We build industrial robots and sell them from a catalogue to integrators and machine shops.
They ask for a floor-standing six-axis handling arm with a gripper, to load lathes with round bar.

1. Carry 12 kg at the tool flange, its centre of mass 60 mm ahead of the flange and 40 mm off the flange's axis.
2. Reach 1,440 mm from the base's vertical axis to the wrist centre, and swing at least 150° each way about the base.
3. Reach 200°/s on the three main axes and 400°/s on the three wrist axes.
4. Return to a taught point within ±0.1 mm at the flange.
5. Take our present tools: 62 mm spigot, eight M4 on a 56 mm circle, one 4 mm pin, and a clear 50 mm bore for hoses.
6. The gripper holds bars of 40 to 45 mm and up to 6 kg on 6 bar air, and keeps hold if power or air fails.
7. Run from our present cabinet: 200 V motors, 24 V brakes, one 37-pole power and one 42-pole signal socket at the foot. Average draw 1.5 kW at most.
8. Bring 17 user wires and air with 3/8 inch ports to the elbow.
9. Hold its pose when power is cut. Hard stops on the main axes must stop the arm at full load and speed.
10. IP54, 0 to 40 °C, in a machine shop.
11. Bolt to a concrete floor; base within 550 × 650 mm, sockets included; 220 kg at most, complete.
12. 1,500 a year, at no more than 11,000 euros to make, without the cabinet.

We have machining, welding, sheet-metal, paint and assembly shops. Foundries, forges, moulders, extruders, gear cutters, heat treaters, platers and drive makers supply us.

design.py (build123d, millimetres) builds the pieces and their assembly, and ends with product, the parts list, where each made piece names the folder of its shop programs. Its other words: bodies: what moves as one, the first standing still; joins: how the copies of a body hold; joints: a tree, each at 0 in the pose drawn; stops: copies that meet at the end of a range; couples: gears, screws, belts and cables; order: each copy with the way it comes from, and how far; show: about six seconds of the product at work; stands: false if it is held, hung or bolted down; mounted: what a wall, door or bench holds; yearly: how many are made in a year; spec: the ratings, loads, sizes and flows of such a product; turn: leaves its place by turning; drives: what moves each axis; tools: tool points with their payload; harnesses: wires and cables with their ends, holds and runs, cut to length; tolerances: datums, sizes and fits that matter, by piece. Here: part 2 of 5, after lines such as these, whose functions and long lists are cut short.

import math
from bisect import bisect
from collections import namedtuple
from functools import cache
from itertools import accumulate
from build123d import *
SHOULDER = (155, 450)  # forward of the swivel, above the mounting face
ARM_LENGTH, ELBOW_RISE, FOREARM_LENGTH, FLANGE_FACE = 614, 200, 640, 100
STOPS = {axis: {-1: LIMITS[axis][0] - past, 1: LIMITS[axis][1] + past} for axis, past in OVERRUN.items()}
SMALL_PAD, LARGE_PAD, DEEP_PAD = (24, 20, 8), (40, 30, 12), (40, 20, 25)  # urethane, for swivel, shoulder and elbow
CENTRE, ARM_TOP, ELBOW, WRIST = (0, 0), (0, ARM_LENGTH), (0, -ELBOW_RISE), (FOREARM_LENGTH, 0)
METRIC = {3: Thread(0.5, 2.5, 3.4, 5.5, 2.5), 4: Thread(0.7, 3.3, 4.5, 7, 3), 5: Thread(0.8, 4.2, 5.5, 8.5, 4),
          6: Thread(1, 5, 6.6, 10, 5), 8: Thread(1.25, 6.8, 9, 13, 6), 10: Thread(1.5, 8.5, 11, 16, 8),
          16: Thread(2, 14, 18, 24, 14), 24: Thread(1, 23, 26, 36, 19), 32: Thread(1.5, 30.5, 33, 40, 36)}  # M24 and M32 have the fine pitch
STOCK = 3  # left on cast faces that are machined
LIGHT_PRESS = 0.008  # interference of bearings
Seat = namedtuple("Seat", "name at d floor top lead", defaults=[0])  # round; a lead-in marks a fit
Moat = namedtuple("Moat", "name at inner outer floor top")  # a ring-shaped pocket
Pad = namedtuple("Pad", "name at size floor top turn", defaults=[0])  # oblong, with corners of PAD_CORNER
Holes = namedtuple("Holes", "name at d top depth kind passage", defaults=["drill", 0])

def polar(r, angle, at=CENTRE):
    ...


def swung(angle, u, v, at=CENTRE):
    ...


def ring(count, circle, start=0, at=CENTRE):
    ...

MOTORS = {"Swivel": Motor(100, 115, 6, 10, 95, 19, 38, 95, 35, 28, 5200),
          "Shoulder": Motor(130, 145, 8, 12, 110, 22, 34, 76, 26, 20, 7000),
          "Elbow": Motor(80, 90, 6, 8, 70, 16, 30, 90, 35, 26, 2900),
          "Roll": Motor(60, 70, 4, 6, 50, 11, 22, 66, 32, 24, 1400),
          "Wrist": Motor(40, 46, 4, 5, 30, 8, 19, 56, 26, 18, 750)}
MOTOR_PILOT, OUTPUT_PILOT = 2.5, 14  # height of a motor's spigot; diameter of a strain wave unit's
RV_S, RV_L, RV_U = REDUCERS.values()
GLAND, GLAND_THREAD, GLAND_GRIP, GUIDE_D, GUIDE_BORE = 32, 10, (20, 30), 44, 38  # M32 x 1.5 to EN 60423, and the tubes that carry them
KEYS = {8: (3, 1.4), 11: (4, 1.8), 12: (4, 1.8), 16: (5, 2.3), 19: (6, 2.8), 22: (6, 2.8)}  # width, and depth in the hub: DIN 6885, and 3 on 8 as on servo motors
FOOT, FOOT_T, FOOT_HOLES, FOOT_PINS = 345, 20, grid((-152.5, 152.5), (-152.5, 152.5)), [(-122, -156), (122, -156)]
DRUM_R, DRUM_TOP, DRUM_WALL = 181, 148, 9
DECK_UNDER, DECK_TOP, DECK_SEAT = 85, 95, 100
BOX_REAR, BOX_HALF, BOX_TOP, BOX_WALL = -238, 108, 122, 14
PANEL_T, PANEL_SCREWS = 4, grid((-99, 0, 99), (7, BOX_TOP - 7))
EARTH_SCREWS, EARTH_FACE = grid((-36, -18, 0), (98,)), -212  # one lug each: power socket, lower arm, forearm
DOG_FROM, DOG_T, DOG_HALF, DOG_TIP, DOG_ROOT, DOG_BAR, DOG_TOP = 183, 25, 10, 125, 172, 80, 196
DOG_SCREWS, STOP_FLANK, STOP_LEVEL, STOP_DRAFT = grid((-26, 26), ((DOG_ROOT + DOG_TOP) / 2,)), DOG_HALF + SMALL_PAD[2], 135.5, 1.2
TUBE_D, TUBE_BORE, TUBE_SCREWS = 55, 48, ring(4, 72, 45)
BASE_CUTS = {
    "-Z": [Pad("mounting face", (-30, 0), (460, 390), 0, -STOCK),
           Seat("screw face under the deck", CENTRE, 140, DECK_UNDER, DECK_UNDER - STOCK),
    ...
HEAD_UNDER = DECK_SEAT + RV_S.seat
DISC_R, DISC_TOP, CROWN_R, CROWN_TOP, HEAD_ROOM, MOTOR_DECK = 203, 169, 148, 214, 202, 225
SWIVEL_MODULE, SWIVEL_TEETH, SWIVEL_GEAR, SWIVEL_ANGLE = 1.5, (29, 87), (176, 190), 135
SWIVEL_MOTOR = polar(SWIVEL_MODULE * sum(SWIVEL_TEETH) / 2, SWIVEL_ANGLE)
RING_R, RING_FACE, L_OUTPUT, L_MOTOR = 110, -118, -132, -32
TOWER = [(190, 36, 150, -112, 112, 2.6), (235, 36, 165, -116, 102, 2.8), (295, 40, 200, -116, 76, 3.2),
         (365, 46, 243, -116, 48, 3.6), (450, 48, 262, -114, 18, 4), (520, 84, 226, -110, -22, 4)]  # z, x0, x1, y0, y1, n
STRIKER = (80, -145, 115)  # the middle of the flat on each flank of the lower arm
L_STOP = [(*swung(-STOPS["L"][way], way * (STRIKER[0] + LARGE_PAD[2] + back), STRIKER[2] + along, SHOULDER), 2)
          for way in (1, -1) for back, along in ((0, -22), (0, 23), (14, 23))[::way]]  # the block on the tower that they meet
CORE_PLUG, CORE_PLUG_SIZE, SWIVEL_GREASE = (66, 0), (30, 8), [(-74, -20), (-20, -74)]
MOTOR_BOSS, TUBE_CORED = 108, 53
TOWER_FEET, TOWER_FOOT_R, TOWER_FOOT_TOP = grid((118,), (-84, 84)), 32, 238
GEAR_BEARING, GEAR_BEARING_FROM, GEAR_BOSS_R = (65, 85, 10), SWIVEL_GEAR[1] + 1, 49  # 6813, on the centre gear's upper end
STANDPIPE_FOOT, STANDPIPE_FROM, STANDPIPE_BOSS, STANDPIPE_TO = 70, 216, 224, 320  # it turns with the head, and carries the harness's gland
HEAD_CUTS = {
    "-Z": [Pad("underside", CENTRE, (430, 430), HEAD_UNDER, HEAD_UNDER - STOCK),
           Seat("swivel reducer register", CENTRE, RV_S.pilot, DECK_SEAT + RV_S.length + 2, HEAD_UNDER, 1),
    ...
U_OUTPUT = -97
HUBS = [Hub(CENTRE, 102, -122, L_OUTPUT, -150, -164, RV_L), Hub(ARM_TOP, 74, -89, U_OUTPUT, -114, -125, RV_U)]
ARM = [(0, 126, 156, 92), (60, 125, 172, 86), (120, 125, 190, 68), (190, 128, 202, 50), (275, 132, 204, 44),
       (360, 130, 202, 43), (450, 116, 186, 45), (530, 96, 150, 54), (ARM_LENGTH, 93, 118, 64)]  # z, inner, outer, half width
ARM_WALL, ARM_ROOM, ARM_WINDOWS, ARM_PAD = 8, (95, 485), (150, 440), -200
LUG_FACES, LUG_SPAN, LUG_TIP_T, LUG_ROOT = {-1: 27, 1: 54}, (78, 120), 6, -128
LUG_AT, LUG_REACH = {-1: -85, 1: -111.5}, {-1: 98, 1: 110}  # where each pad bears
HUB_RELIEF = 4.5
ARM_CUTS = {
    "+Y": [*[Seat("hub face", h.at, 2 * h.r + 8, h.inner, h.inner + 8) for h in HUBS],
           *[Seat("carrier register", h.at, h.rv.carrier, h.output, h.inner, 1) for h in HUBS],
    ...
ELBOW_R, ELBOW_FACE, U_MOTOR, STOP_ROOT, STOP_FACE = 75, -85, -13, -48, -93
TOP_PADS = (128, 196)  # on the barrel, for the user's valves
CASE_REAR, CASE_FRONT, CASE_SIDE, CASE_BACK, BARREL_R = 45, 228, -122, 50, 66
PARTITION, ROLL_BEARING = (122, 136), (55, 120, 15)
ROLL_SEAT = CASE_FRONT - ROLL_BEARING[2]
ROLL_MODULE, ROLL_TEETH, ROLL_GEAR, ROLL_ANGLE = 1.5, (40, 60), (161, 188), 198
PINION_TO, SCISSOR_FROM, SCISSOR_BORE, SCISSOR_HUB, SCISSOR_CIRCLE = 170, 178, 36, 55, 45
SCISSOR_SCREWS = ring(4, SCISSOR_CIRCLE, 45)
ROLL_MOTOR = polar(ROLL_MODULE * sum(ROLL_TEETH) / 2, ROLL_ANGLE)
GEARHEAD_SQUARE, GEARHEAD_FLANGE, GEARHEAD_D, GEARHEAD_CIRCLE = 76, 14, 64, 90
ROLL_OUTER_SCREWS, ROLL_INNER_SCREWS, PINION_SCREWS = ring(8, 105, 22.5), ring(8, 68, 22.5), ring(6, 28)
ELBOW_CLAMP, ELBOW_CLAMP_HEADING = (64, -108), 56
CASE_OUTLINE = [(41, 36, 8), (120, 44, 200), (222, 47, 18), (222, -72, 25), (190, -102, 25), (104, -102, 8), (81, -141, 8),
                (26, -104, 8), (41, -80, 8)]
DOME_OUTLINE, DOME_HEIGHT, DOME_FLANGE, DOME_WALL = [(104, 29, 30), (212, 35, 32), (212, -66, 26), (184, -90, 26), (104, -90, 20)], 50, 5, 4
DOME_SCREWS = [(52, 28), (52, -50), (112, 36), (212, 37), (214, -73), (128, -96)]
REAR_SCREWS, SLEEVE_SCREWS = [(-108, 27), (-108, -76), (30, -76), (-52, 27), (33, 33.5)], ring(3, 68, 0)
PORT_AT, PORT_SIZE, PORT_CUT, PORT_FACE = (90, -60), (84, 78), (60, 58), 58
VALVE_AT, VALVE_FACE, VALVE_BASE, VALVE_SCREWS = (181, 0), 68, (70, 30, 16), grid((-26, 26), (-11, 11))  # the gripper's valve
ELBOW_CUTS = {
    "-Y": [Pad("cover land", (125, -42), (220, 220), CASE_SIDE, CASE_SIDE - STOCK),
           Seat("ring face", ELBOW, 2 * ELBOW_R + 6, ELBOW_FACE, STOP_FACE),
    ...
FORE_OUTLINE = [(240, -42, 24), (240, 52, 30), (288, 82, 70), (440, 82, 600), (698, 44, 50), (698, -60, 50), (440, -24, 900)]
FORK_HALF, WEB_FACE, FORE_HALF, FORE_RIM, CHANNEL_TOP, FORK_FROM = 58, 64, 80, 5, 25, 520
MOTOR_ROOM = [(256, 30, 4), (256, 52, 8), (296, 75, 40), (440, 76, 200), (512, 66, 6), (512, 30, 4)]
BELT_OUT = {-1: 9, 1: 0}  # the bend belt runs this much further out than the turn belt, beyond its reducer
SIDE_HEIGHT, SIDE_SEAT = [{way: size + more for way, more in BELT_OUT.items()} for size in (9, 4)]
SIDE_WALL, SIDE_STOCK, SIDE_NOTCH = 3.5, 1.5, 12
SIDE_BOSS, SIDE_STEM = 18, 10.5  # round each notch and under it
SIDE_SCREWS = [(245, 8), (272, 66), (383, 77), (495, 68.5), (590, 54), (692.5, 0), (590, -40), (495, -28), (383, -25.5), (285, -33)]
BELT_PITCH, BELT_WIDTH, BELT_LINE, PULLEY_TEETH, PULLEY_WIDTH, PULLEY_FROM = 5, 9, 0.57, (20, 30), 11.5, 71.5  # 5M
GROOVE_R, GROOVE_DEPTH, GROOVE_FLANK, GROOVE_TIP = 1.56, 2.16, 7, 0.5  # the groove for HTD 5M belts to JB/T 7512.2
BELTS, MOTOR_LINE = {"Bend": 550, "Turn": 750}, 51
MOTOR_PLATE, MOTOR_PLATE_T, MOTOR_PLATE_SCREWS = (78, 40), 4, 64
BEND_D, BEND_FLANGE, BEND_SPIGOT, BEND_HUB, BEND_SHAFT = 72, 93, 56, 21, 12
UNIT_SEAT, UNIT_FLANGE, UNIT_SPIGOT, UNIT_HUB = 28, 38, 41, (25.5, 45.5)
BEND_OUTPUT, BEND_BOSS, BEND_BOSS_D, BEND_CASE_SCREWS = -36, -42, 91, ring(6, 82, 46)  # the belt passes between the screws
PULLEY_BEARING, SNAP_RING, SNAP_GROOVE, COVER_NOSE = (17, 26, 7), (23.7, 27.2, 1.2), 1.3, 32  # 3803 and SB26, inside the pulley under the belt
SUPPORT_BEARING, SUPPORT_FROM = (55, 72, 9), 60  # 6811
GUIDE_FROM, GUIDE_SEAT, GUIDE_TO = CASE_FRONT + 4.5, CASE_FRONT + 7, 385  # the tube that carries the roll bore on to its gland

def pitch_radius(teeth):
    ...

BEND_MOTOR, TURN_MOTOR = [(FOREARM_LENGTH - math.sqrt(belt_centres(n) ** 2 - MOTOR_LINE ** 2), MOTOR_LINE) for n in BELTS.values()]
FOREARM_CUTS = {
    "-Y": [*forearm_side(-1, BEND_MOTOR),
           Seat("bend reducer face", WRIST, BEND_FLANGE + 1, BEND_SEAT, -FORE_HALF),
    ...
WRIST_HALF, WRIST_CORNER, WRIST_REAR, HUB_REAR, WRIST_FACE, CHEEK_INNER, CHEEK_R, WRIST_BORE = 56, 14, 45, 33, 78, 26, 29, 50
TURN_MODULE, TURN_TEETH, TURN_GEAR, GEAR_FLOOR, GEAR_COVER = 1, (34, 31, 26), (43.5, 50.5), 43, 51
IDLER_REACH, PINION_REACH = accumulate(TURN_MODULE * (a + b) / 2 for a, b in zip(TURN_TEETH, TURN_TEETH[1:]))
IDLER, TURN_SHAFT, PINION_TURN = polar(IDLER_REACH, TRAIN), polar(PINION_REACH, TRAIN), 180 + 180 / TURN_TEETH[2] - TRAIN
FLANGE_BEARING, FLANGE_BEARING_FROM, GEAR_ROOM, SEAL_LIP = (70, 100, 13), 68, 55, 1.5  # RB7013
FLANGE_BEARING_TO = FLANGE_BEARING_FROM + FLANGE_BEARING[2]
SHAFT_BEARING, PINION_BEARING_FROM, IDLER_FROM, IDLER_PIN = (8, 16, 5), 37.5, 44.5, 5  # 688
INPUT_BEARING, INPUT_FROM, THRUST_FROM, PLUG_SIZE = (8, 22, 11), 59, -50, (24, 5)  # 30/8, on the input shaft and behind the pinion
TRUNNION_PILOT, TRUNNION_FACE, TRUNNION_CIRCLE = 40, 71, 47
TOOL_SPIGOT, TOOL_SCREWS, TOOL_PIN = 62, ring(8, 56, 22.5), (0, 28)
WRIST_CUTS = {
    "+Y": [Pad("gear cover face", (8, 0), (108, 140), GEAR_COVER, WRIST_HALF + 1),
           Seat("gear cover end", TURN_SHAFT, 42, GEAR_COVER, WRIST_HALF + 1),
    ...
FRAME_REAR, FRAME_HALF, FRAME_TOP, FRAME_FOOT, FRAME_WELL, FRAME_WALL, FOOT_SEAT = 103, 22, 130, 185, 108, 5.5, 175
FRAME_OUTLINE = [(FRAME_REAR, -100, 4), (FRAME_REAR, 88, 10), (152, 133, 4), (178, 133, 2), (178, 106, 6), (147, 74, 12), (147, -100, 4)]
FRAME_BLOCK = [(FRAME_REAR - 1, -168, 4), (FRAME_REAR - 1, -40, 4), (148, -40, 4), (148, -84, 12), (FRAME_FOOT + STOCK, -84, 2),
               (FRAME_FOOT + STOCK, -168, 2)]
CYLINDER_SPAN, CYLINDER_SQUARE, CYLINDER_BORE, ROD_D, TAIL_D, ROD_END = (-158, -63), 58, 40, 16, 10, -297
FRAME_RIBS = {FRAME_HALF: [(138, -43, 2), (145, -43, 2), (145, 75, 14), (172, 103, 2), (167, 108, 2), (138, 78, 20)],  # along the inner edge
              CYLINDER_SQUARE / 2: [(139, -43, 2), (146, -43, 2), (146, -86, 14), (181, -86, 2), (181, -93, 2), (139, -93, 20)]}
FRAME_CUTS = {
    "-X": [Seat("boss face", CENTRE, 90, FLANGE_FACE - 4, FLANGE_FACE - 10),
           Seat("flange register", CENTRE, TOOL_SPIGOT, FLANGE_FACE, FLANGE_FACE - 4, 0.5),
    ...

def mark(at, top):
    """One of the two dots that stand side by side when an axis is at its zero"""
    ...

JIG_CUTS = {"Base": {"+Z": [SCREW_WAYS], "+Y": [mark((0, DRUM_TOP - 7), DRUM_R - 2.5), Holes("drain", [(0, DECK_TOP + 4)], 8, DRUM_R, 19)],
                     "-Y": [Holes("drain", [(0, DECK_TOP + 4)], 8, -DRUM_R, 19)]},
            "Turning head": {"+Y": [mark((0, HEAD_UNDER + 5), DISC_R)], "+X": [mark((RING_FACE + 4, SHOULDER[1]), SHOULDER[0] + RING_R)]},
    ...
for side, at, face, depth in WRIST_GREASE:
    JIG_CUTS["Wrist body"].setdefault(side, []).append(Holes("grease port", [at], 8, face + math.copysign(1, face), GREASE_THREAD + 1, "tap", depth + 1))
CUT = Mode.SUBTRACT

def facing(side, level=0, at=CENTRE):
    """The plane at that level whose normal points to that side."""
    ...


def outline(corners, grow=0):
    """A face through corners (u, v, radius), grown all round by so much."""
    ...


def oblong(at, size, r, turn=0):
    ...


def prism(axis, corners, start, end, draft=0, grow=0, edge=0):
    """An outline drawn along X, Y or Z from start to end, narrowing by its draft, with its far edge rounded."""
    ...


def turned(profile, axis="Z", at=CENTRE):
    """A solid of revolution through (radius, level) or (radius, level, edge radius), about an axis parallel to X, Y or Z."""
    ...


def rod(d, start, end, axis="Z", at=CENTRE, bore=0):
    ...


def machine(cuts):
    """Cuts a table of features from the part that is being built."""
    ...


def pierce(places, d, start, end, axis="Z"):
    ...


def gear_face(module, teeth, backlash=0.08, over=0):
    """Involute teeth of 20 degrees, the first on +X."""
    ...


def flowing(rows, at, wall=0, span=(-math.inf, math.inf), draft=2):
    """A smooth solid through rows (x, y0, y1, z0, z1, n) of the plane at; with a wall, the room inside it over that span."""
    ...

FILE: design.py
def cast_and_machined(skin, cores, *tables):
    with BuildPart() as piece:
        add(skin)
        for core in cores:
            add(core, mode=CUT, clean=False)
        for cuts in tables:
            machine(cuts)
    return piece.part


# ================================================================ castings
@cache
def base_skin():
    with BuildPart() as skin:
        add(prism("Z", oblong(CENTRE, (FOOT, FOOT), 18), -STOCK, FOOT_T, 2, edge=3))
        add(turned([(0, -STOCK), (DRUM_R, -STOCK), (DRUM_R - 3, DRUM_TOP, 3), (0, DRUM_TOP)]))
        add(prism("Z", oblong((BOX_REAR + 65, 0), (140, 2 * BOX_HALF + 4), 4), -STOCK, BOX_TOP, 1.2, edge=1.2))
        stop = [(*swung(STOPS["S"][way], r, way * STOP_FLANK), 3) for way in (1, -1) for r in (DRUM_R - 10, -BOX_REAR - 6)[::way]]
        add(prism("Z", stop, BOX_TOP - 2, DRUM_TOP, STOP_DRAFT, (STOP_LEVEL - BOX_TOP + 2) * math.tan(math.radians(STOP_DRAFT))))
        inside = DRUM_R - 3 - DRUM_WALL
        add(turned([(0, DECK_SEAT + 4), (82, DECK_SEAT + 4), (85, DECK_TOP), (inside - 2, DECK_TOP, 5), (inside, DRUM_TOP + 1),
                    (0, DRUM_TOP + 1)]), mode=CUT)
    return skin.part


@cache
def base_core():
    """The room under the deck and the tunnel to the connector panel"""
    inside, roof = DRUM_R - DRUM_WALL - 2, DECK_UNDER - STOCK
    with BuildPart() as core:
        add(prism("X", oblong((0, BOX_TOP / 2), (2 * (BOX_HALF - BOX_WALL), BOX_TOP - 2 * BOX_WALL), 8), BOX_REAR - 30, -120))
        add(rod(2 * DRUM_R - 4, roof - 1, DRUM_TOP), mode=CUT)
        add(prism("X", oblong(polar(4, 90, EARTH_SCREWS[1]), (56, 28), 8), EARTH_FACE - 2, 12 - DRUM_R), mode=CUT)
        add(turned([(0, -30), (inside - 3, -30), (inside, -STOCK), (inside - 0.5, roof, 6), (0, roof)]))
    return core.part


def make_base():
    return cast_and_machined(base_skin(), [base_core()], BASE_CUTS, JIG_CUTS["Base"])


UPRIGHT = Plane((0, 0, 0), x_dir=(0, 0, 1), z_dir=(0, 1, 0))


@cache
def head_skin():
    low, face = HEAD_UNDER - STOCK, RING_FACE - STOCK
    with BuildPart() as skin:
        add(turned([(0, low), (DISC_R, low), (DISC_R - 1, DISC_TOP, 5), (CROWN_R + 2, DISC_TOP, 6), (CROWN_R, CROWN_TOP, 16),
                    (0, CROWN_TOP)]).rotate(Axis.Z, 180))
        add(flowing(TOWER, UPRIGHT, draft=0))
        add(turned([(0, face), (RING_R, face), (RING_R, L_MOTOR + 20, 14), (0, L_MOTOR + 20)], "Y", SHOULDER))
        add(prism("Z", oblong(SWIVEL_MOTOR, (MOTOR_BOSS,) * 2, 12, SWIVEL_ANGLE), CROWN_TOP - 20, MOTOR_DECK + STOCK, 1.5))
        add(turned([(0, CROWN_TOP - 1), (46, CROWN_TOP - 1), (45, STANDPIPE_BOSS, 2), (0, STANDPIPE_BOSS)]))
        add([turned([(0, DISC_TOP - 1), (TOWER_FOOT_R + 9, DISC_TOP - 1), (TOWER_FOOT_R + 2, DISC_TOP + 4, 6), (TOWER_FOOT_R, TOWER_FOOT_TOP, 26),
                     (0, TOWER_FOOT_TOP)], at=at) for at in TOWER_FEET])
        add(prism("Y", L_STOP, -70, STRIKER[1] - LARGE_PAD[1] / 2 - 3, edge=1.5))
        add(prism("Z", oblong((DISC_R - 37, 0), (62, DOG_BAR + 24), 10), DISC_TOP - 6, DOG_TOP + 9, 1.5, edge=4))  # behind the dog
    return skin.part


@cache
def head_cores():
    """Gear room, lightening ring, the hollow of the tower with its window, and the two sides of the shoulder ring."""
    low, seat = HEAD_UNDER - 25, L_OUTPUT + RV_L.seat - STOCK
    boss, cored = GEAR_BEARING_FROM - 2, GEAR_BEARING[1] / 2 - 2
    with BuildPart() as tower:
        add(flowing(TOWER, UPRIGHT, 11, (220, 332), 0))
        add(prism("X", oblong((10, 240), (50, 28), 13), 120, 210))
        add(rod(CORE_PLUG_SIZE[0] - 4, HEAD_ROOM - 1, 240, at=CORE_PLUG))
    return [turned([(0, low), (RV_S.pilot / 2 - STOCK, low), (RV_S.pilot / 2 - STOCK, HEAD_ROOM, 6), (GEAR_BOSS_R, HEAD_ROOM),
                    (GEAR_BOSS_R - 1, boss), (cored, boss), (cored - 1, HEAD_ROOM - STOCK), (TUBE_CORED / 2, HEAD_ROOM - STOCK),
                    (TUBE_CORED / 2, MOTOR_DECK + 8), (0, MOTOR_DECK + 8)]),
            turned([(116, low), (141, low), (138, HEAD_ROOM, 9), (117, HEAD_ROOM, 9)]), tower.part,
            turned([(0, RING_FACE - 25), (RV_L.flange / 2 - 2, RING_FACE - 25), (RV_L.flange / 2 - 2, seat), (RV_L.pilot / 2 - STOCK, seat),
                    (RV_L.pilot / 2 - STOCK, L_OUTPUT + RV_L.length - 1), (0, L_OUTPUT + RV_L.length - 1)], "Y", SHOULDER),
            turned([(0, L_MOTOR + STOCK), (89, L_MOTOR + STOCK, 3), (92, 70), (0, 70)], "Y", SHOULDER)]


def make_turning_head():
    return cast_and_machined(head_skin(), head_cores(), HEAD_CUTS, JIG_CUTS["Turning head"])


ALONG_ARM = Plane((0, 0, 0), x_dir=(0, 0, 1), z_dir=(1, 0, 0))
ARM_ROWS = [(z, inner, outer, -half, half, 4.5) for z, inner, outer, half in ARM]
ARM_CORE_SQUARENESS = 3  # rounder than the skin: the thick corners feed the clamp pad from the hubs
LUG_DRAFT = math.tan(math.radians(1.5))
ARM_LUG = {way: [(y, ARM_LENGTH - reach, 2) for y, turn in ((at + DEEP_PAD[1] / 2, 1), (LUG_ROOT, -1))
                 for reach in (LUG_SPAN[0], LUG_SPAN[1] + (LUG_AT[-1] + DEEP_PAD[1] / 2 - y) / 2)[::turn]] for way, at in LUG_AT.items()}


@cache
def arm_skin():
    with BuildPart() as skin:
        add(flowing(ARM_ROWS, ALONG_ARM))
        for h in HUBS:
            well = h.rv.carrier / 2 - 8
            add(turned([(0, h.inner + 6), (well, h.inner + 6), (h.r, h.inner + 1.5), (h.r, h.outer + 2, 12), (well, h.outer - 3),
                        (0, h.outer - 3)], "Y", h.at))
        loft([facing("+X", x) * outline(ARM_LUG[way], (LUG_FACES[-1] - x) * LUG_DRAFT)
              for x, way in ((LUG_FACES[-1], -1), (LUG_FACES[-1] + LUG_TIP_T, -1), (LUG_FACES[1], 1))], ruled=True)
        for way in (1, -1):  # strikers, and pads for the home position marks
            add(prism("X", oblong((STRIKER[1] - 3, STRIKER[2] - 3), (LARGE_PAD[1] + 12, LARGE_PAD[0] + 12), 6), 0, way * STRIKER[0], 1.5))
            add(prism("X", oblong((HUBS[0].inner - 15, 0), (24, 30), 4), way * (HUBS[0].r - 5), way * (HUBS[0].r + 1), 5))
    return skin.part


@cache
def arm_core():
    with BuildPart() as core:
        add(flowing([(*row[:-1], ARM_CORE_SQUARENESS) for row in ARM_ROWS], ALONG_ARM, ARM_WALL + 1, ARM_ROOM))
        add(prism("Y", oblong((0, 286), (110, 160), 6), ARM_PAD - 10, ARM_PAD + 12), mode=CUT)
        for z in ARM_WINDOWS:
            add(prism("Y", oblong((0, z), (38, 66), 18.5), -150, -250))
    return core.part


def hub_cores():
    """The recess on each side of each hub."""
    return [turned([(0, floor - way * HUB_RELIEF), (12, floor - way * HUB_RELIEF), (20, floor + way * STOCK), (r, floor + way * STOCK, 2), (r, mouth),
                    (0, mouth + way * r / 4)], "Y", h.at) for h in HUBS for r in [h.rv.carrier / 2 - 5]
            for way, floor, mouth in ((1, h.output, h.inner + 22), (-1, h.web, h.outer - 32))]


def make_lower_arm():
    return cast_and_machined(arm_skin(), [arm_core(), *hub_cores()], ARM_CUTS, JIG_CUTS["Lower arm"])


NECK = [(-40, -150, 20), (10, -112, 30), (60, -70, 20), (215, -62, 10), (50, -248, 40)]
RING_PAD = [(-74, -215, 6), (-92, -186, 10), (-92, -126, 6), (20, -120, 6), (20, -215, 6)]
STOP_LUGS = {way: [(*swung(-STOPS["U"][-way], LUG_FACES[way] + way * (DEEP_PAD[2] + back), -reach, ELBOW), 3) for back, reach in corners]
             for way, corners in ((-1, ((0, 62), (0, 115), (22, 103), (44, 58))), (1, ((0, 84), (0, 132), (30, 140), (30, 84))))}
NECK_FACES = (-73, 32)
FRONT_POCKET = [(-110, -70, 6), (-12, -70, 5), (-52, -42, 60), (-65, -6, 60), (-56, 30, 6), (-110, 30, 6)]  # in the front wall, beside the bearing


@cache
def elbow_skin():
    face = ELBOW_FACE - STOCK
    with BuildPart() as near:
        add(prism("Y", CASE_OUTLINE, 0, CASE_SIDE - STOCK, 1.2, 2.6))
        add(prism("Y", NECK, 0, NECK_FACES[0], 1.5, 2, 7))
        add(prism("Y", RING_PAD, 0, -68, 1.5, 2, 4))
        add([prism("Y", STOP_LUGS[way], STOP_ROOT, end, 1.5, (STOP_ROOT - LUG_AT[way]) * LUG_DRAFT, 1.5)
             for way, end in ((-1, STOP_FACE), (1, CASE_SIDE - 2))])
        add(prism("Y", oblong((59, 36), (20, 18), 2), 0, CASE_SIDE - STOCK, 1.2, 2.6))  # a rib across the top
    with BuildPart() as skin:
        add(prism("Y", [(41, 8, 8), (222, 8, 8), *CASE_OUTLINE[3:]], 0, CASE_BACK, 1.5, 2.6, 8))
        add(prism("Y", NECK, 0, NECK_FACES[1], 1.5, 2, 9))
        add(prism("Y", RING_PAD, 0, 16, 1.5, 2, 4))
        add([prism("Y", oblong((x, BARREL_R - 10), (22, 24), 2), 0, way * 24, 1.2, 0, 1.5) for x in TOP_PADS for way in (1, -1)])
        add(near.part)
        add(prism("Y", oblong(PORT_AT, PORT_SIZE, 7), CASE_BACK - 10, PORT_FACE + STOCK, 2, 1))
        add(prism("Y", oblong(VALVE_AT, VALVE_BASE, 4), VALVE_FACE - 12, VALVE_FACE + 2, 2, 2))
        add(turned([(0, face), (ELBOW_R, face), (ELBOW_R + 2, 0), (ELBOW_R + 1, 24, 8), (0, 24)], "Y", ELBOW))
        add(turned([(0, CASE_REAR - 10), (52, CASE_REAR - 7.5), (53, 95, 60), (60, 122, 60), (BARREL_R, 205, 100),
                    (BARREL_R, CASE_FRONT + 2), (0, CASE_FRONT + 6)], "X"))
        seat, floor = U_OUTPUT + RV_U.seat - STOCK, U_OUTPUT + RV_U.length - 1
        add(turned([(0, STOP_FACE - 1), (RV_U.flange / 2 - 1, STOP_FACE - 1), (RV_U.flange / 2 - 2, seat), (RV_U.pilot / 2 - 2, seat),
                    (RV_U.pilot / 2 - 3, floor), (0, floor)], "Y", ELBOW), mode=CUT)
    return skin.part


@cache
def elbow_core():
    """Motor room, gear room and the hollow neck, with the openings that carry the core"""
    wall, front = 8, PARTITION[0] - STOCK
    with BuildPart() as core:
        for start, end, roof, floor, r in ((58, front, 31, -90, 45), (PARTITION[1], 196, 37, -88, 53)):
            add(prism("X", [(CASE_SIDE + wall, floor, 6), (CASE_BACK - wall, floor, 6), (CASE_BACK - wall, -5, 6), (0, roof, 6),
                            (CASE_SIDE + wall, roof, 6)], start, end))
            add(rod(2 * r, start, end, "X"))
        add(prism("Y", [(66, -80, 6), (110, -80, 6), (116, -112, 6), (154, -116, 5), (82, -198, 5), (72, -160, 40), (36, -122, 6)],
                  NECK_FACES[0] + wall, NECK_FACES[1] - wall))
        add(prism("Y", [(104, -99, 5), (169, -99, 5), (142, -128, 5), (104, -128, 5)], STOP_ROOT, NECK_FACES[1] - wall - 1))  # under the gear room
        add(prism("X", FRONT_POCKET, 195, 208, 3, edge=3))
        add(prism("Y", oblong((88.5, -32), (55, 112), 12), CASE_SIDE - 25, CASE_SIDE + wall + 1))
        add(prism("Y", oblong(PORT_AT, (PORT_CUT[0] - 4, PORT_CUT[1]), 8), CASE_BACK - wall - 1, PORT_FACE + 25))
        add(prism("X", oblong(ROLL_MOTOR, (GEARHEAD_SQUARE + 5,) * 2, 10), CASE_REAR - 30, 60))
        add(turned([(0, CASE_REAR - 30), (43, CASE_REAR - 30), (43, front - 1), (37, front - 1), (37, 190), (45, 190),
                    (45, CASE_FRONT + 30), (0, CASE_FRONT + 33)], "X"))
    return core.part


def elbow_motor_core():
    return turned([(0, U_MOTOR + STOCK), (63, U_MOTOR + STOCK, 4), (65, 46), (0, 46)], "Y", ELBOW)


def make_elbow_housing():
    return cast_and_machined(elbow_skin(), [elbow_core(), elbow_motor_core()], ELBOW_CUTS, JIG_CUTS["Elbow housing"])


HOOD = oblong(polar(30, ELBOW_CLAMP_HEADING, ELBOW_CLAMP), (98, 68), 9, ELBOW_CLAMP_HEADING)
COVER_SWELLS = [(DOME_OUTLINE, DOME_HEIGHT, 4, 16), (HOOD, DOME_HEIGHT - 1, 2, 6), (oblong((100, -28), (82, 116), 12), 24, 4, 8)]  # height, draft, edge


@cache
def elbow_cover_skin():
    """A flange on the housing's side, a dome, a hood over the harness clamp and a blister over the plugs."""
    with BuildPart() as skin:
        add(prism("Y", CASE_OUTLINE, CASE_SIDE + STOCK, CASE_SIDE - DOME_FLANGE, 2, -0.5, 2))
        for corners, height, draft, edge in COVER_SWELLS:
            add(prism("Y", corners, CASE_SIDE + STOCK, CASE_SIDE - height, draft, 0, edge))
    return skin.part


@cache
def elbow_cover_core():
    land, mouth = CASE_SIDE + STOCK + 1, oblong(polar(-18, ELBOW_CLAMP_HEADING, ELBOW_CLAMP), (40, 40), 14, ELBOW_CLAMP_HEADING)
    with BuildPart() as core:
        for corners, height, draft, edge in COVER_SWELLS:
            add(prism("Y", corners, land, CASE_SIDE - height + DOME_WALL, draft, -DOME_WALL, edge - DOME_WALL))
        add(prism("Y", mouth, land, CASE_SIDE - DOME_HEIGHT + 7, 2, 0, 11))
    return core.part


ELBOW_COVER_CUTS = {"+Y": [Pad("joint face", (125, -45), (230, 230), CASE_SIDE, CASE_SIDE + STOCK),
                           Holes("screws", DOME_SCREWS, 4.5, CASE_SIDE, DOME_FLANGE + 1)]}


def make_elbow_cover():
    return cast_and_machined(elbow_cover_skin(), [elbow_cover_core()], ELBOW_COVER_CUTS)


@cache
def forearm_skin():
    with BuildPart() as skin:
        for way in (1, -1):
            add(prism("Y", FORE_OUTLINE, 0, way * (FORE_HALF + STOCK), 2, 2.8))
        add(turned([(0, CASE_FRONT - 5), (39, CASE_FRONT - 2), (40, CASE_FRONT + 2), (BARREL_R, CASE_FRONT + 4, 2),
                    (BARREL_R, 244, 14), (30, 300), (0, 302)], "X"))
    return skin.part


@cache
def forearm_core():
    """The open cable channel and fork, the motor room in the hump, and a belt pocket in each side."""
    with BuildPart() as core:
        add(prism("X", oblong((0, CHANNEL_TOP - 55), (2 * FORK_HALF, 110), 14), 272, 600))
        add(prism("Z", oblong((FORK_FROM + 115, 0), (230, 2 * FORK_HALF), 28), -85, 95))
        add(turned([(0, CASE_FRONT - 30), (22, CASE_FRONT - 28), (22, 244), (29, 246), (24, 280), (0, 280)], "X"))
        add(prism("Y", MOTOR_ROOM, -FORK_HALF + 1, FORK_HALF - 1))
        for way, motor, access in ((-1, BEND_MOTOR, 350), (1, TURN_MOTOR, 416)):
            with BuildSketch(facing("-Y", way * (WEB_FACE + 1.5))) as pocket:
                add(outline(FORE_OUTLINE, -FORE_RIM))
                with Locations(SIDE_SCREWS):
                    Circle(4.5, mode=CUT)
            extrude(pocket.sketch, 34, dir=(0, way, 0))
            for x, length in ((motor[0], 47), (access, 86)):
                add(prism("Y", oblong((x, MOTOR_LINE + 1), (length, 43), 3), way * (FORK_HALF - 3), way * (WEB_FACE + 3)))
        add(rod(SUPPORT_BEARING[1] + 12, FORK_HALF + 1, SUPPORT_FROM + SUPPORT_BEARING[2], "Y", WRIST), mode=CUT)
        add(rod(BEND_BOSS_D, -FORK_HALF - 1, BEND_BOSS, "Y", WRIST), mode=CUT)
        add([prism("Y", oblong(at, (12, 26), 5), -WEB_FACE, -WEB_FACE - BELT_OUT[-1] - 1.5, 2) for at in ring(2, MOTOR_PLATE_SCREWS, 0, BEND_MOTOR)], mode=CUT)
        add(rod(62, -FORE_HALF, FORE_HALF, "Y", WRIST))
    return core.part


def make_forearm():
    return cast_and_machined(forearm_skin(), [forearm_core()], FOREARM_CUTS, JIG_CUTS["Forearm"])


def side_cover_skin(way):
    """A low lid, with a notch for each screw's head that opens to the rim."""
    rim, top, notches = outline(FORE_OUTLINE).outer_wire(), way * (FORE_HALF + SIDE_HEIGHT[way]), []
    for at in SIDE_SCREWS:
        out = rim.closest_points(Vector(at))[0] - Vector(at)
        heading = math.degrees(math.atan2(out.Y, out.X))
        plan = oblong(polar(SIDE_NOTCH / 2, heading, at), (2 * SIDE_NOTCH, SIDE_NOTCH), SIDE_NOTCH / 2 - 0.5, heading)
        notches.append(prism("Y", plan, way * (FORE_HALF + SIDE_SEAT[way]), top + way, -3))
    with BuildPart() as skin:
        add(prism("Y", FORE_OUTLINE, way * (FORE_HALF - SIDE_STOCK), top, 2, 0, 6))
        add(notches, mode=CUT, clean=False)
    return skin.part


@cache
def side_cover_core(way):
    """The inside keeps an even wall round the notches"""
    land, top = way * (FORE_HALF - SIDE_STOCK - 1), way * (FORE_HALF + SIDE_HEIGHT[way])
    under = way * (FORE_HALF + SIDE_SEAT[way] - SIDE_WALL)
    stem = [(SIDE_STEM / 2, land - way), (SIDE_STEM / 2 + 0.6, under), (SIDE_BOSS / 2 - 0.2, under)] if BELT_OUT[way] else [(SIDE_BOSS / 2 - 0.4, land - way)]
    with BuildPart() as core:
        add(prism("Y", FORE_OUTLINE, land, top - way * SIDE_WALL, 3, -FORE_RIM, 2))
        add([turned([(0, land - way), *stem, (SIDE_BOSS / 2 + 0.3, top), (0, top)], "Y", at) for at in SIDE_SCREWS], mode=CUT)
    return core.part


def side_cover_cuts(way):
    return {"-Y" if way > 0 else "+Y": [Pad("joint face", (466, 12), (490, 170), way * FORE_HALF, way * (FORE_HALF - SIDE_STOCK)),
                                        Holes("screws", SIDE_SCREWS, 4.5, way * FORE_HALF, SIDE_SEAT[way] + 0.5)]}


def make_right_side_cover():
    return cast_and_machined(side_cover_skin(-1), [side_cover_core(-1)], side_cover_cuts(-1))


def make_left_side_cover():
    return cast_and_machined(side_cover_skin(1), [side_cover_core(1)], side_cover_cuts(1))


@cache
def wrist_skin():
    """A square head with a hub and the pinion's housing behind it, and two cheeks that reach back to the bend axis."""
    face, low = WRIST_FACE + STOCK, 1.5 - WRIST_HALF
    right = [(face - 2, -36, 2), (face - 2, 36, 2), (-CHEEK_R, CHEEK_R - 1.5, CHEEK_R - 1), (-CHEEK_R, 1.5 - CHEEK_R, CHEEK_R - 1)]
    left = [(WRIST_REAR, low, 16), (face + 4, low - 1, 1), (face + 4, 36, 1), (-CHEEK_R - 1, CHEEK_R - 0.5, CHEEK_R), (-CHEEK_R - 1, -19, CHEEK_R - 0.5)]
    with BuildPart() as skin:
        add(prism("X", oblong(CENTRE, (2 * WRIST_HALF,) * 2, WRIST_CORNER), face, WRIST_REAR, 1.2, 0, 3))
        for cheek, inner, outer in ((left, CHEEK_INNER - 0.3, GEAR_COVER + 4), (right, 0.3 - CHEEK_INNER, BEND_OUTPUT - 4)):
            lean = math.copysign(2.2, outer)
            plan = Face(Wire.make_polygon([(-35, inner + lean, -70), (face, inner, -70), (face, outer, -70), (-35, outer - lean, -70)]))
            add(Solid.extrude(plan, (0, 0, 140)) & prism("Y", cheek, -70, 70))
        add(turned([(0, 1 - WRIST_HALF), (16, 2 - WRIST_HALF), (16, CHEEK_INNER + 4), (0, CHEEK_INNER + 4)], "Y", TURN_SHAFT))
        add(turned([(0, HUB_REAR), (37, HUB_REAR), (38, WRIST_REAR + 1), (0, WRIST_REAR + 1)], "X"))
        add(prism("X", oblong((0, 38), (30, 24), 5), WRIST_REAR + 1, HUB_REAR, 2))
        add(turned([(0, HUB_REAR - 1), (WRIST_BORE / 2 + 1, HUB_REAR - 1), (WRIST_BORE / 2 - 1, face + 1), (0, face + 1)], "X"), mode=CUT)
    return skin.part


def make_wrist_body():
    return cast_and_machined(wrist_skin(), [], WRIST_CUTS, JIG_CUTS["Wrist body"])


@cache
def frame_skin():
    with BuildPart() as skin:
        for way in (1, -1):
            add(prism("Y", FRAME_OUTLINE, 0, way * FRAME_HALF, 1.5, 0.6, 1.5))
            add(prism("Y", FRAME_BLOCK, 0, way * CYLINDER_SQUARE / 2, 1.5, 0.6, 1.5))
            add([prism("Y", rib, way * (half - 1), way * (half + 2.5), 5, edge=1.2) for half, rib in FRAME_RIBS.items()])
        add(turned([(0, FLANGE_FACE - 9), (36, FLANGE_FACE - 6), (36, FRAME_WELL + 0.5), (0, FRAME_WELL + 4)], "X"))
    return skin.part


@cache
def frame_core():
    """Three lightening pockets, open toward the wrist, on one print"""
    wide, narrow, rear = CYLINDER_SQUARE / 2 - FRAME_WALL, FRAME_HALF - FRAME_WALL, FRAME_REAR - 45
    pockets = [([(rear, -162, 4), (rear, -91, 4), (FOOT_SEAT - 2, -91, 4), (FOOT_SEAT - 2, -162, 4)], wide),
               ([(rear, -84, 4), (rear, -47, 4), (140, -47, 4), (140, -84, 4)], wide),
               ([(rear, 42, 4), (rear, 81, 4), (139, 81, 4), (139, 42, 4)], narrow),
               ([(rear - 20, -168, 4), (rear - 20, 88, 4), (rear + 20, 88, 4), (rear + 20, -168, 4)], wide + 4)]
    with BuildPart() as core:
        add([prism("Y", corners, 0, way * half, 1.5) for corners, half in pockets for way in (1, -1)])
    return core.part


def make_gripper_frame():
    return cast_and_machined(frame_skin(), [frame_core()], FRAME_CUTS, JIG_CUTS["Gripper frame"])


# ================================================================ turned pieces but for the flange
def stepped(outside, inside=(), edge=0.4):
    """The half section of a turned piece, with its edges broken. Each side reads level, diameter, level, diameter, ... level."""
    def run(sizes):
        return [(d / 2, level) for a, d, b in zip(sizes[::2], sizes[1::2], sizes[2::2]) for level in (a, b)]

    corners = [Vector(p) for p in run(outside) + run(inside or (outside[0], 0, outside[-1]))[::-1]]
    profile = []
    for before, here, after in zip(corners[-1:] + corners, corners, corners[1:] + corners[:1]):
        if here.X > 0 and (here - before).cross(after - here).Z > 0:
            size = min(edge, 0.4 * (here - before).length, 0.4 * (after - here).length)
            profile += [here + (other - here).normalized() * size for other in (before, after)]
        else:
            profile.append(here)
    return [(round(p.X, 4), round(p.Y, 4)) for p in profile]


# The cable bush's bead snaps into the roll shaft, and holds it when cold shrinks the acetal out of its fit
BEAD_FROM, BEAD_HEIGHT, BEAD_LAND, BEAD_LEAD = PARTITION[0] + 18, 0.3, 1, 1.2


def beaded(profile):
    """A half section with the bead on its outside: a steep flank behind, a flat lead-in ahead."""
    k = next(k for k, (_, level) in enumerate(profile) if level > BEAD_FROM)
    r, levels = profile[k][0], accumulate((BEAD_FROM, BEAD_HEIGHT, BEAD_LAND, BEAD_LEAD))
    return [*profile[:k], *zip((r, r + BEAD_HEIGHT, r + BEAD_HEIGHT, r), levels), *profile[k:]]


SLIP, TUBE_PRESS, SHAFT_SHOULDER = 0.03, 0.07, 7.5  # off a spigot; on a pressed tube; motor face to hub
PINION_FROM = SWIVEL_GEAR[0] - 1
WRIST_SHAFT, ROLL_SINK, PULLEY_BOSS, FLANGE_HUB, FLANGE_SHOULDER = 8, 22, 1.5, 55, 80
IDLER_TO, PINION_END = IDLER_FROM + SHAFT_BEARING[2], ROLL_GEAR[1] + 0.5
PULLEY_TO, PULLEY_SCREW = PULLEY_FROM + PULLEY_WIDTH, (PULLEY_WIDTH + 1) / 2

BEND_END, NOSE_LIP = PULLEY_TO + BELT_OUT[-1] + BEND_OUTPUT, UNIT_HUB[1] + PULLEY_BEARING[2]  # from the unit's output face
CUP_RIM, CUP_WEB = BEND_END - UNIT_HUB[1], 2  # the bend pulley is a cup over its bearing, with a stub for the wave generator
IDLER_SHANK, IDLER_JOURNAL, IDLER_BORE = SHAFT_BEARING[0] + 0.025, SHAFT_BEARING[0] - 0.01, SHAFT_BEARING[1] - LIGHT_PRESS  # r6, g6 and M5
SPIGOT_D, SPIGOT_FROM = TRUNNION_PILOT - 0.015, GEAR_COVER - 4  # g6


def pulley_d(teeth):
    return round(2 * (pitch_radius(teeth) - BELT_LINE), 2)


SMALL_D, LARGE_D = map(pulley_d, PULLEY_TEETH)
PROFILES = {
    "Cable tube": stepped((DECK_UNDER - 4, 84, DECK_UNDER, TUBE_D - SLIP, CROWN_TOP + 1), (DECK_UNDER - 4, TUBE_BORE, CROWN_TOP + 1), 1.2),
    "Standpipe": stepped((STANDPIPE_FROM, STANDPIPE_FOOT + TUBE_PRESS, STANDPIPE_BOSS + 1, GUIDE_D, STANDPIPE_TO),
                         (STANDPIPE_FROM, GUIDE_BORE, STANDPIPE_TO - GLAND_THREAD, METRIC[GLAND].core, STANDPIPE_TO), 0.8),
    "Guide tube": stepped((GUIDE_FROM, WRIST_BORE + 4, GUIDE_SEAT, WRIST_BORE + TUBE_PRESS, GUIDE_SEAT + 11, GUIDE_D, GUIDE_TO),
                          (GUIDE_FROM, GUIDE_BORE, GUIDE_TO - GLAND_THREAD, METRIC[GLAND].core, GUIDE_TO), 0.8),
    "Swivel pinion": stepped((PINION_FROM, SWIVEL_MODULE * (SWIVEL_TEETH[0] + 2), SWIVEL_GEAR[1] + 1, 32, MOTOR_DECK - SHAFT_SHOULDER),
                             (PINION_FROM, 26, PINION_FROM + 11, MOTORS["Swivel"].shaft + SLIP, MOTOR_DECK - SHAFT_SHOULDER)),
    "Roll pinion": stepped((ROLL_GEAR[0], ROLL_MODULE * (ROLL_TEETH[0] + 2), PINION_TO, SCISSOR_HUB, SCISSOR_FROM, SCISSOR_BORE - SLIP, PINION_END),
                           (ROLL_GEAR[0], OUTPUT_PILOT, PINION_END)),
    "Scissor gear": stepped((SCISSOR_FROM, ROLL_MODULE * (ROLL_TEETH[0] + 2), ROLL_GEAR[1]), (SCISSOR_FROM, SCISSOR_BORE, ROLL_GEAR[1])),
    "Cable bush": beaded(stepped((PARTITION[0] - 1, 56, PARTITION[0] + 2, WRIST_BORE + 0.08, PARTITION[0] + 22),
                                 (PARTITION[0] - 1, 44, PARTITION[0] + 22), 1.2)),
    "Roll shaft": stepped((PARTITION[0] + 2, 58, ROLL_GEAR[0], ROLL_MODULE * (ROLL_TEETH[1] + 2), ROLL_GEAR[1], 78, ROLL_SEAT,
                           ROLL_BEARING[0] - SLIP, CASE_FRONT + 4), (PARTITION[0] + 2, WRIST_BORE, CASE_FRONT + 4), 0.6),
    "Guide sleeve": stepped((CASE_REAR - 20, 60, CASE_REAR - 8, 78, CASE_REAR - PANEL_T, 55.7, CASE_REAR + 8),
                            (CASE_REAR - 20, WRIST_BORE, CASE_REAR + 8), 2),
    "Trunnion": stepped((SPIGOT_FROM, SPIGOT_D, WRIST_HALF, SUPPORT_BEARING[0] + LIGHT_PRESS, SUPPORT_FROM + SUPPORT_BEARING[2], 59, TRUNNION_FACE),
                        (SPIGOT_FROM, TURN_MODULE * (TURN_TEETH[0] + 3), GEAR_COVER + 0.5, 26, INPUT_FROM - 0.5, INPUT_BEARING[1] - LIGHT_PRESS,
                         INPUT_FROM + INPUT_BEARING[2], 19, TRUNNION_FACE), 0.3),
    "Turn input shaft": stepped((TURN_GEAR[0], TURN_MODULE * (TURN_TEETH[0] + 2), TURN_GEAR[1], 12, INPUT_FROM, WRIST_SHAFT, PULLEY_TO), edge=0.3),
    "Idler gear": stepped((IDLER_FROM, TURN_MODULE * (TURN_TEETH[1] + 2), IDLER_TO), (IDLER_FROM, IDLER_BORE, IDLER_TO), 0.3),
    "Idler pin": stepped((GEAR_FLOOR - 9, IDLER_SHANK, GEAR_FLOOR, 10.4, IDLER_FROM, IDLER_JOURNAL, IDLER_TO, IDLER_PIN, GEAR_COVER - 0.3), edge=0.2),
    "Pinion gear": stepped((TURN_GEAR[0], TURN_MODULE * (TURN_TEETH[2] + 2), TURN_GEAR[1]), (TURN_GEAR[0], WRIST_SHAFT - 0.015, TURN_GEAR[1]), 0.3),
    "Bearing plug": stepped((0, PLUG_SIZE[0], PLUG_SIZE[1]), edge=0.6),
    "Tool flange": stepped((HUB_REAR + 1, FLANGE_HUB, FLANGE_BEARING_FROM - 0.2, FLANGE_BEARING[0] + LIGHT_PRESS, FLANGE_BEARING_TO, FLANGE_SHOULDER,
                            FLANGE_FACE - 5, TOOL_SPIGOT - SLIP, FLANGE_FACE), (HUB_REAR + 1, WRIST_BORE, FLANGE_FACE), 0.3),
    "Motor pulley": stepped((0, SMALL_D + 4, 1, SMALL_D, PULLEY_WIDTH), (0, WRIST_SHAFT, PULLEY_WIDTH), 0.3),
    "Bend pulley": stepped((0, LARGE_D + 4, 1, LARGE_D, CUP_RIM, BEND_SHAFT + 0.03, BEND_END - UNIT_HUB[0]), edge=0.3),
    "Input cover": stepped((UNIT_FLANGE, BEND_FLANGE, UNIT_SPIGOT, BEND_SPIGOT + 8, UNIT_HUB[1] - 1, COVER_NOSE, NOSE_LIP + 1),
                           (UNIT_FLANGE, BEND_SPIGOT, UNIT_SPIGOT + 0.4, PULLEY_BEARING[1], NOSE_LIP, SNAP_RING[0], NOSE_LIP + 1), 0.3),
    "Wrist pulley": stepped((0, LARGE_D + 4, 1, LARGE_D, PULLEY_WIDTH, 12.4, PULLEY_WIDTH + PULLEY_BOSS),
                            (0, WRIST_SHAFT, PULLEY_WIDTH + PULLEY_BOSS), 0.3)}
TURNED_CUTS = {
    "Cable tube": {"-Z": [Holes("screws", TUBE_SCREWS, 4.5, DECK_UNDER - 4, 4.5)]},
    **{name: {"+Z": [Holes("gland thread", [CENTRE], GLAND, end, GLAND_THREAD + 4, "thread")]}
       for name, end in (("Standpipe", STANDPIPE_TO), ("Guide tube", GUIDE_TO))},
    "Roll pinion": {"-Z": [Holes("screws", PINION_SCREWS, 4.5, ROLL_GEAR[0], PINION_END - ROLL_GEAR[0] + 0.5),
                           Holes("lock screws", SCISSOR_SCREWS, 5, ROLL_GEAR[0], SCISSOR_FROM - ROLL_GEAR[0] + 1.5, "tap")]},
    "Scissor gear": {"+Z": [Holes("lock screws", SCISSOR_SCREWS, 5.8, ROLL_GEAR[1], ROLL_GEAR[1] - SCISSOR_FROM + 0.5),
                            Holes("setting pin", ring(4, SCISSOR_CIRCLE), 4, ROLL_GEAR[1], 6)]},
    "Bend pulley": {"+Z": [Moat("journal", CENTRE, PULLEY_BEARING[0] - SLIP, COVER_NOSE + 2, BEND_END - NOSE_LIP, CUP_RIM),
                           Moat("shoulder", CENTRE, PULLEY_BEARING[0] + 2.5, COVER_NOSE + 2, CUP_WEB, BEND_END - NOSE_LIP)]},
    "Input cover": {"-Z": [Holes("screws", BEND_CASE_SCREWS, 5.5, UNIT_FLANGE, UNIT_SPIGOT - UNIT_FLANGE + 0.5)]},
    "Bearing plug": {"-Z": [Seat("screw room", CENTRE, 13, 3.5, 0)], "+Z": [Holes("spanner holes", ring(2, 18), 2.5, PLUG_SIZE[1], 2.5)]},
    "Roll shaft": {"+Z": [Holes("screws", ROLL_INNER_SCREWS, 5.5, ROLL_SEAT, ROLL_SEAT - ROLL_GEAR[0] - ROLL_SINK + 0.5)],
                   "-Z": [Holes("counterbores", ROLL_INNER_SCREWS, 9, ROLL_GEAR[0], ROLL_SINK, "sink")]},
    "Guide sleeve": {"+Z": [Holes("screws", SLEEVE_SCREWS, 4.5, CASE_REAR - PANEL_T, 5.5)]},
    "Trunnion": {"+Z": [Holes("screws", ring(4, TRUNNION_CIRCLE, 45), 3.4, TRUNNION_FACE, 15),
                        Holes("counterbores", ring(4, TRUNNION_CIRCLE, 45), 6, TRUNNION_FACE, 4.5, "sink")],
                 "-Z": [Seat("window for the idler", (IDLER_REACH, 0), TURN_MODULE * (TURN_TEETH[1] + 4), GEAR_COVER, SPIGOT_FROM)]},
    "Tool flange": {"+Z": [Holes("tool screws", TOOL_SCREWS, 4, FLANGE_FACE, 9.5, "tap"), Holes("dowel", [TOOL_PIN], 4, FLANGE_FACE, 6, "ream"),
                           mark((0, 36), FLANGE_FACE - 5)]}}
RING_GROOVES = {"Input cover": (SNAP_RING[1], UNIT_HUB[1] - SNAP_GROOVE, UNIT_HUB[1]),  # diameter, from, to
                "Roll shaft": (WRIST_BORE + 1, BEAD_FROM - 0.5, BEAD_FROM + 3.5)}
BACKLASH, FINE_BACKLASH = 0.08, 0.04  # off each tooth
GEARS = {"Swivel pinion": (SWIVEL_MODULE, SWIVEL_TEETH[0], PINION_FROM, SWIVEL_GEAR[1] + 1, BACKLASH),
         "Roll pinion": (ROLL_MODULE, ROLL_TEETH[0], ROLL_GEAR[0], PINION_TO, BACKLASH),
         "Scissor gear": (ROLL_MODULE, ROLL_TEETH[0], SCISSOR_FROM, ROLL_GEAR[1], BACKLASH),
         "Roll shaft": (ROLL_MODULE, ROLL_TEETH[1], *ROLL_GEAR, BACKLASH),
         "Turn input shaft": (TURN_MODULE, TURN_TEETH[0], *TURN_GEAR, FINE_BACKLASH),
         "Idler gear": (TURN_MODULE, TURN_TEETH[1], IDLER_FROM, IDLER_TO, FINE_BACKLASH),
         "Pinion gear": (TURN_MODULE, TURN_TEETH[2], *TURN_GEAR, FINE_BACKLASH)}
KEYWAYS = {"Swivel pinion": MOTORS["Swivel"].shaft, "Pinion gear": WRIST_SHAFT, "Motor pulley": WRIST_SHAFT, "Wrist pulley": WRIST_SHAFT}
KEY_LENGTH, KEY_FLOOR, KEY_PRESS, INPUT_KEY = 8, {WRIST_SHAFT: 2.1, BEND_SHAFT: 3.6}, 0.02, PULLEY_TO - PULLEY_SCREW  # the seats are P9
PINION_KEY, BEND_KEY = TURN_GEAR[1] - KEY_LENGTH / 2, BEND_END - UNIT_HUB[0] - KEY_LENGTH / 2 - 1.5


@cache
def make_key(under=0, shaft=WRIST_SHAFT):
    """A parallel key for a wrist shaft that lies along Z, or its seat, which is so much under size."""
    with BuildPart() as key:
        with BuildSketch(Plane.YZ.offset(KEY_FLOOR[shaft])):
            SlotOverall(KEY_LENGTH, KEYS[shaft][0] - under, rotation=90)
        extrude(amount=KEYS[shaft][0])
    return key.part


def turned_piece(name):
    """The revolved blank with its teeth, holes and keyway."""
    with BuildPart() as piece:
        with BuildSketch(Plane.XZ):
            Polygon(*PROFILES[name], align=None)
        revolve(axis=Axis.Z)
        if name in GEARS:
            module, teeth, start, end, backlash = GEARS[name]
            with BuildSketch(Plane.XY.offset(start)):
                Circle(module * (teeth / 2 + 3))
                add(gear_face(module, teeth, backlash, over=0.1), mode=CUT)
            extrude(amount=end - start, mode=CUT)
        if name in RING_GROOVES:
            pierce([CENTRE], *RING_GROOVES[name])
        machine(TURNED_CUTS.get(name, {}))
        machine(JIG_CUTS.get(name, {}))
        if name in KEYWAYS:
            width, depth = KEYS[KEYWAYS[name]]
            Box(KEYWAYS[name] / 2 + depth, width, max(z for _, z in PROFILES[name]), align=(Align.MIN, Align.CENTER, Align.MIN), mode=CUT)
    return piece.part


def make_cable_tube():
    return turned_piece("Cable tube")


def make_standpipe():
    return turned_piece("Standpipe")


def make_guide_tube():
    return turned_piece("Guide tube")


def make_swivel_pinion():
    return turned_piece("Swivel pinion")


def make_roll_pinion():
    return turned_piece("Roll pinion")


def make_scissor_gear():
    return turned_piece("Scissor gear")


def make_cable_bush():
    return turned_piece("Cable bush")


def make_roll_shaft():
    return turned_piece("Roll shaft")


def make_guide_sleeve():
    return turned_piece("Guide sleeve")


def make_trunnion():
    return turned_piece("Trunnion")


def make_turn_input_shaft():
    with BuildPart() as shaft:
        add(turned_piece("Turn input shaft"))
        add(Pos(0, 0, INPUT_KEY) * make_key(KEY_PRESS), mode=CUT)
    return shaft.part


def make_idler_gear():
    return turned_piece("Idler gear")


def make_idler_pin():
    return turned_piece("Idler pin")


def make_pinion_gear():
    return turned_piece("Pinion gear")


def make_bearing_plug():
    return turned_piece("Bearing plug")


def make_tool_flange():
    return turned_piece("Tool flange")


def pulley_face(teeth):
    """Round-bottomed belt grooves with open flanks and rounded tips, the first on +X."""
    r, foot = pulley_d(teeth) / 2, polar(GROOVE_R, 90 + GROOVE_FLANK)
    flank = [foot, polar(GROOVE_DEPTH, GROOVE_FLANK, foot)]
    with BuildSketch() as face:
        Circle(r)
        with PolarLocations(r - GROOVE_DEPTH + GROOVE_R, teeth):
            Circle(GROOVE_R, mode=CUT)
            Polygon(*[(u, -v) for u, v in flank], *flank[::-1], align=None, mode=CUT)
        fillet([corner for corner in face.vertices() if math.hypot(corner.X, corner.Y) > r - 0.01], GROOVE_TIP)
    return face.face()


def pulley(name, teeth):
    with BuildPart() as wheel:
        add(turned_piece(name))
        with BuildSketch(Plane.XY.offset(1)):
            Circle(pulley_d(teeth) / 2 + 1)
            add(pulley_face(teeth), mode=CUT)
        extrude(amount=PULLEY_WIDTH, mode=CUT)
        if name in KEYWAYS:
            pierce([(0, PULLEY_SCREW)], 4, 0, pulley_d(teeth), "X")
    return wheel.part


@cache
def make_motor_pulley():
    return pulley("Motor pulley", PULLEY_TEETH[0])


@cache
def make_wrist_pulley():
    return pulley("Wrist pulley", PULLEY_TEETH[1])


def make_bend_pulley():
    with BuildPart() as wheel:
        add(pulley("Bend pulley", PULLEY_TEETH[1]))
        add(Pos(0, 0, BEND_KEY) * make_key(KEY_PRESS, BEND_SHAFT), mode=CUT)
    return wheel.part


def make_input_cover():
    return turned_piece("Input cover")


# ================================================================ plate and sheet
# A flat piece: outline, thickness, windows, round holes {diameter: places}, tapped holes {size: places}.
Sheet = namedtuple("Sheet", "corners t windows holes taps", defaults=[(), {}, {}])
SIDE_PLATE_SCREWS, CLINCH_HOLE = [(-70, 190), (-70, 218), (-4, 222)], 6.4
SEAL_T, GROMMET_HOLE, UNION_HOLE = 5, 18, 33


def relief(m):
    """How far from a motor's middle the hollows for its flange screws begin."""
    return m.circle / math.sqrt(8) - METRIC[m.screw].head / 2 - m.square / 50


def motor_window(m):
    near, half = relief(m), m.square / 2
    return [(*swung(90 * k, u, v), r) for k in range(4) for u, v, r in ((half, near, 1), (near, near, METRIC[m.screw].head / 2), (near, half, 1))]
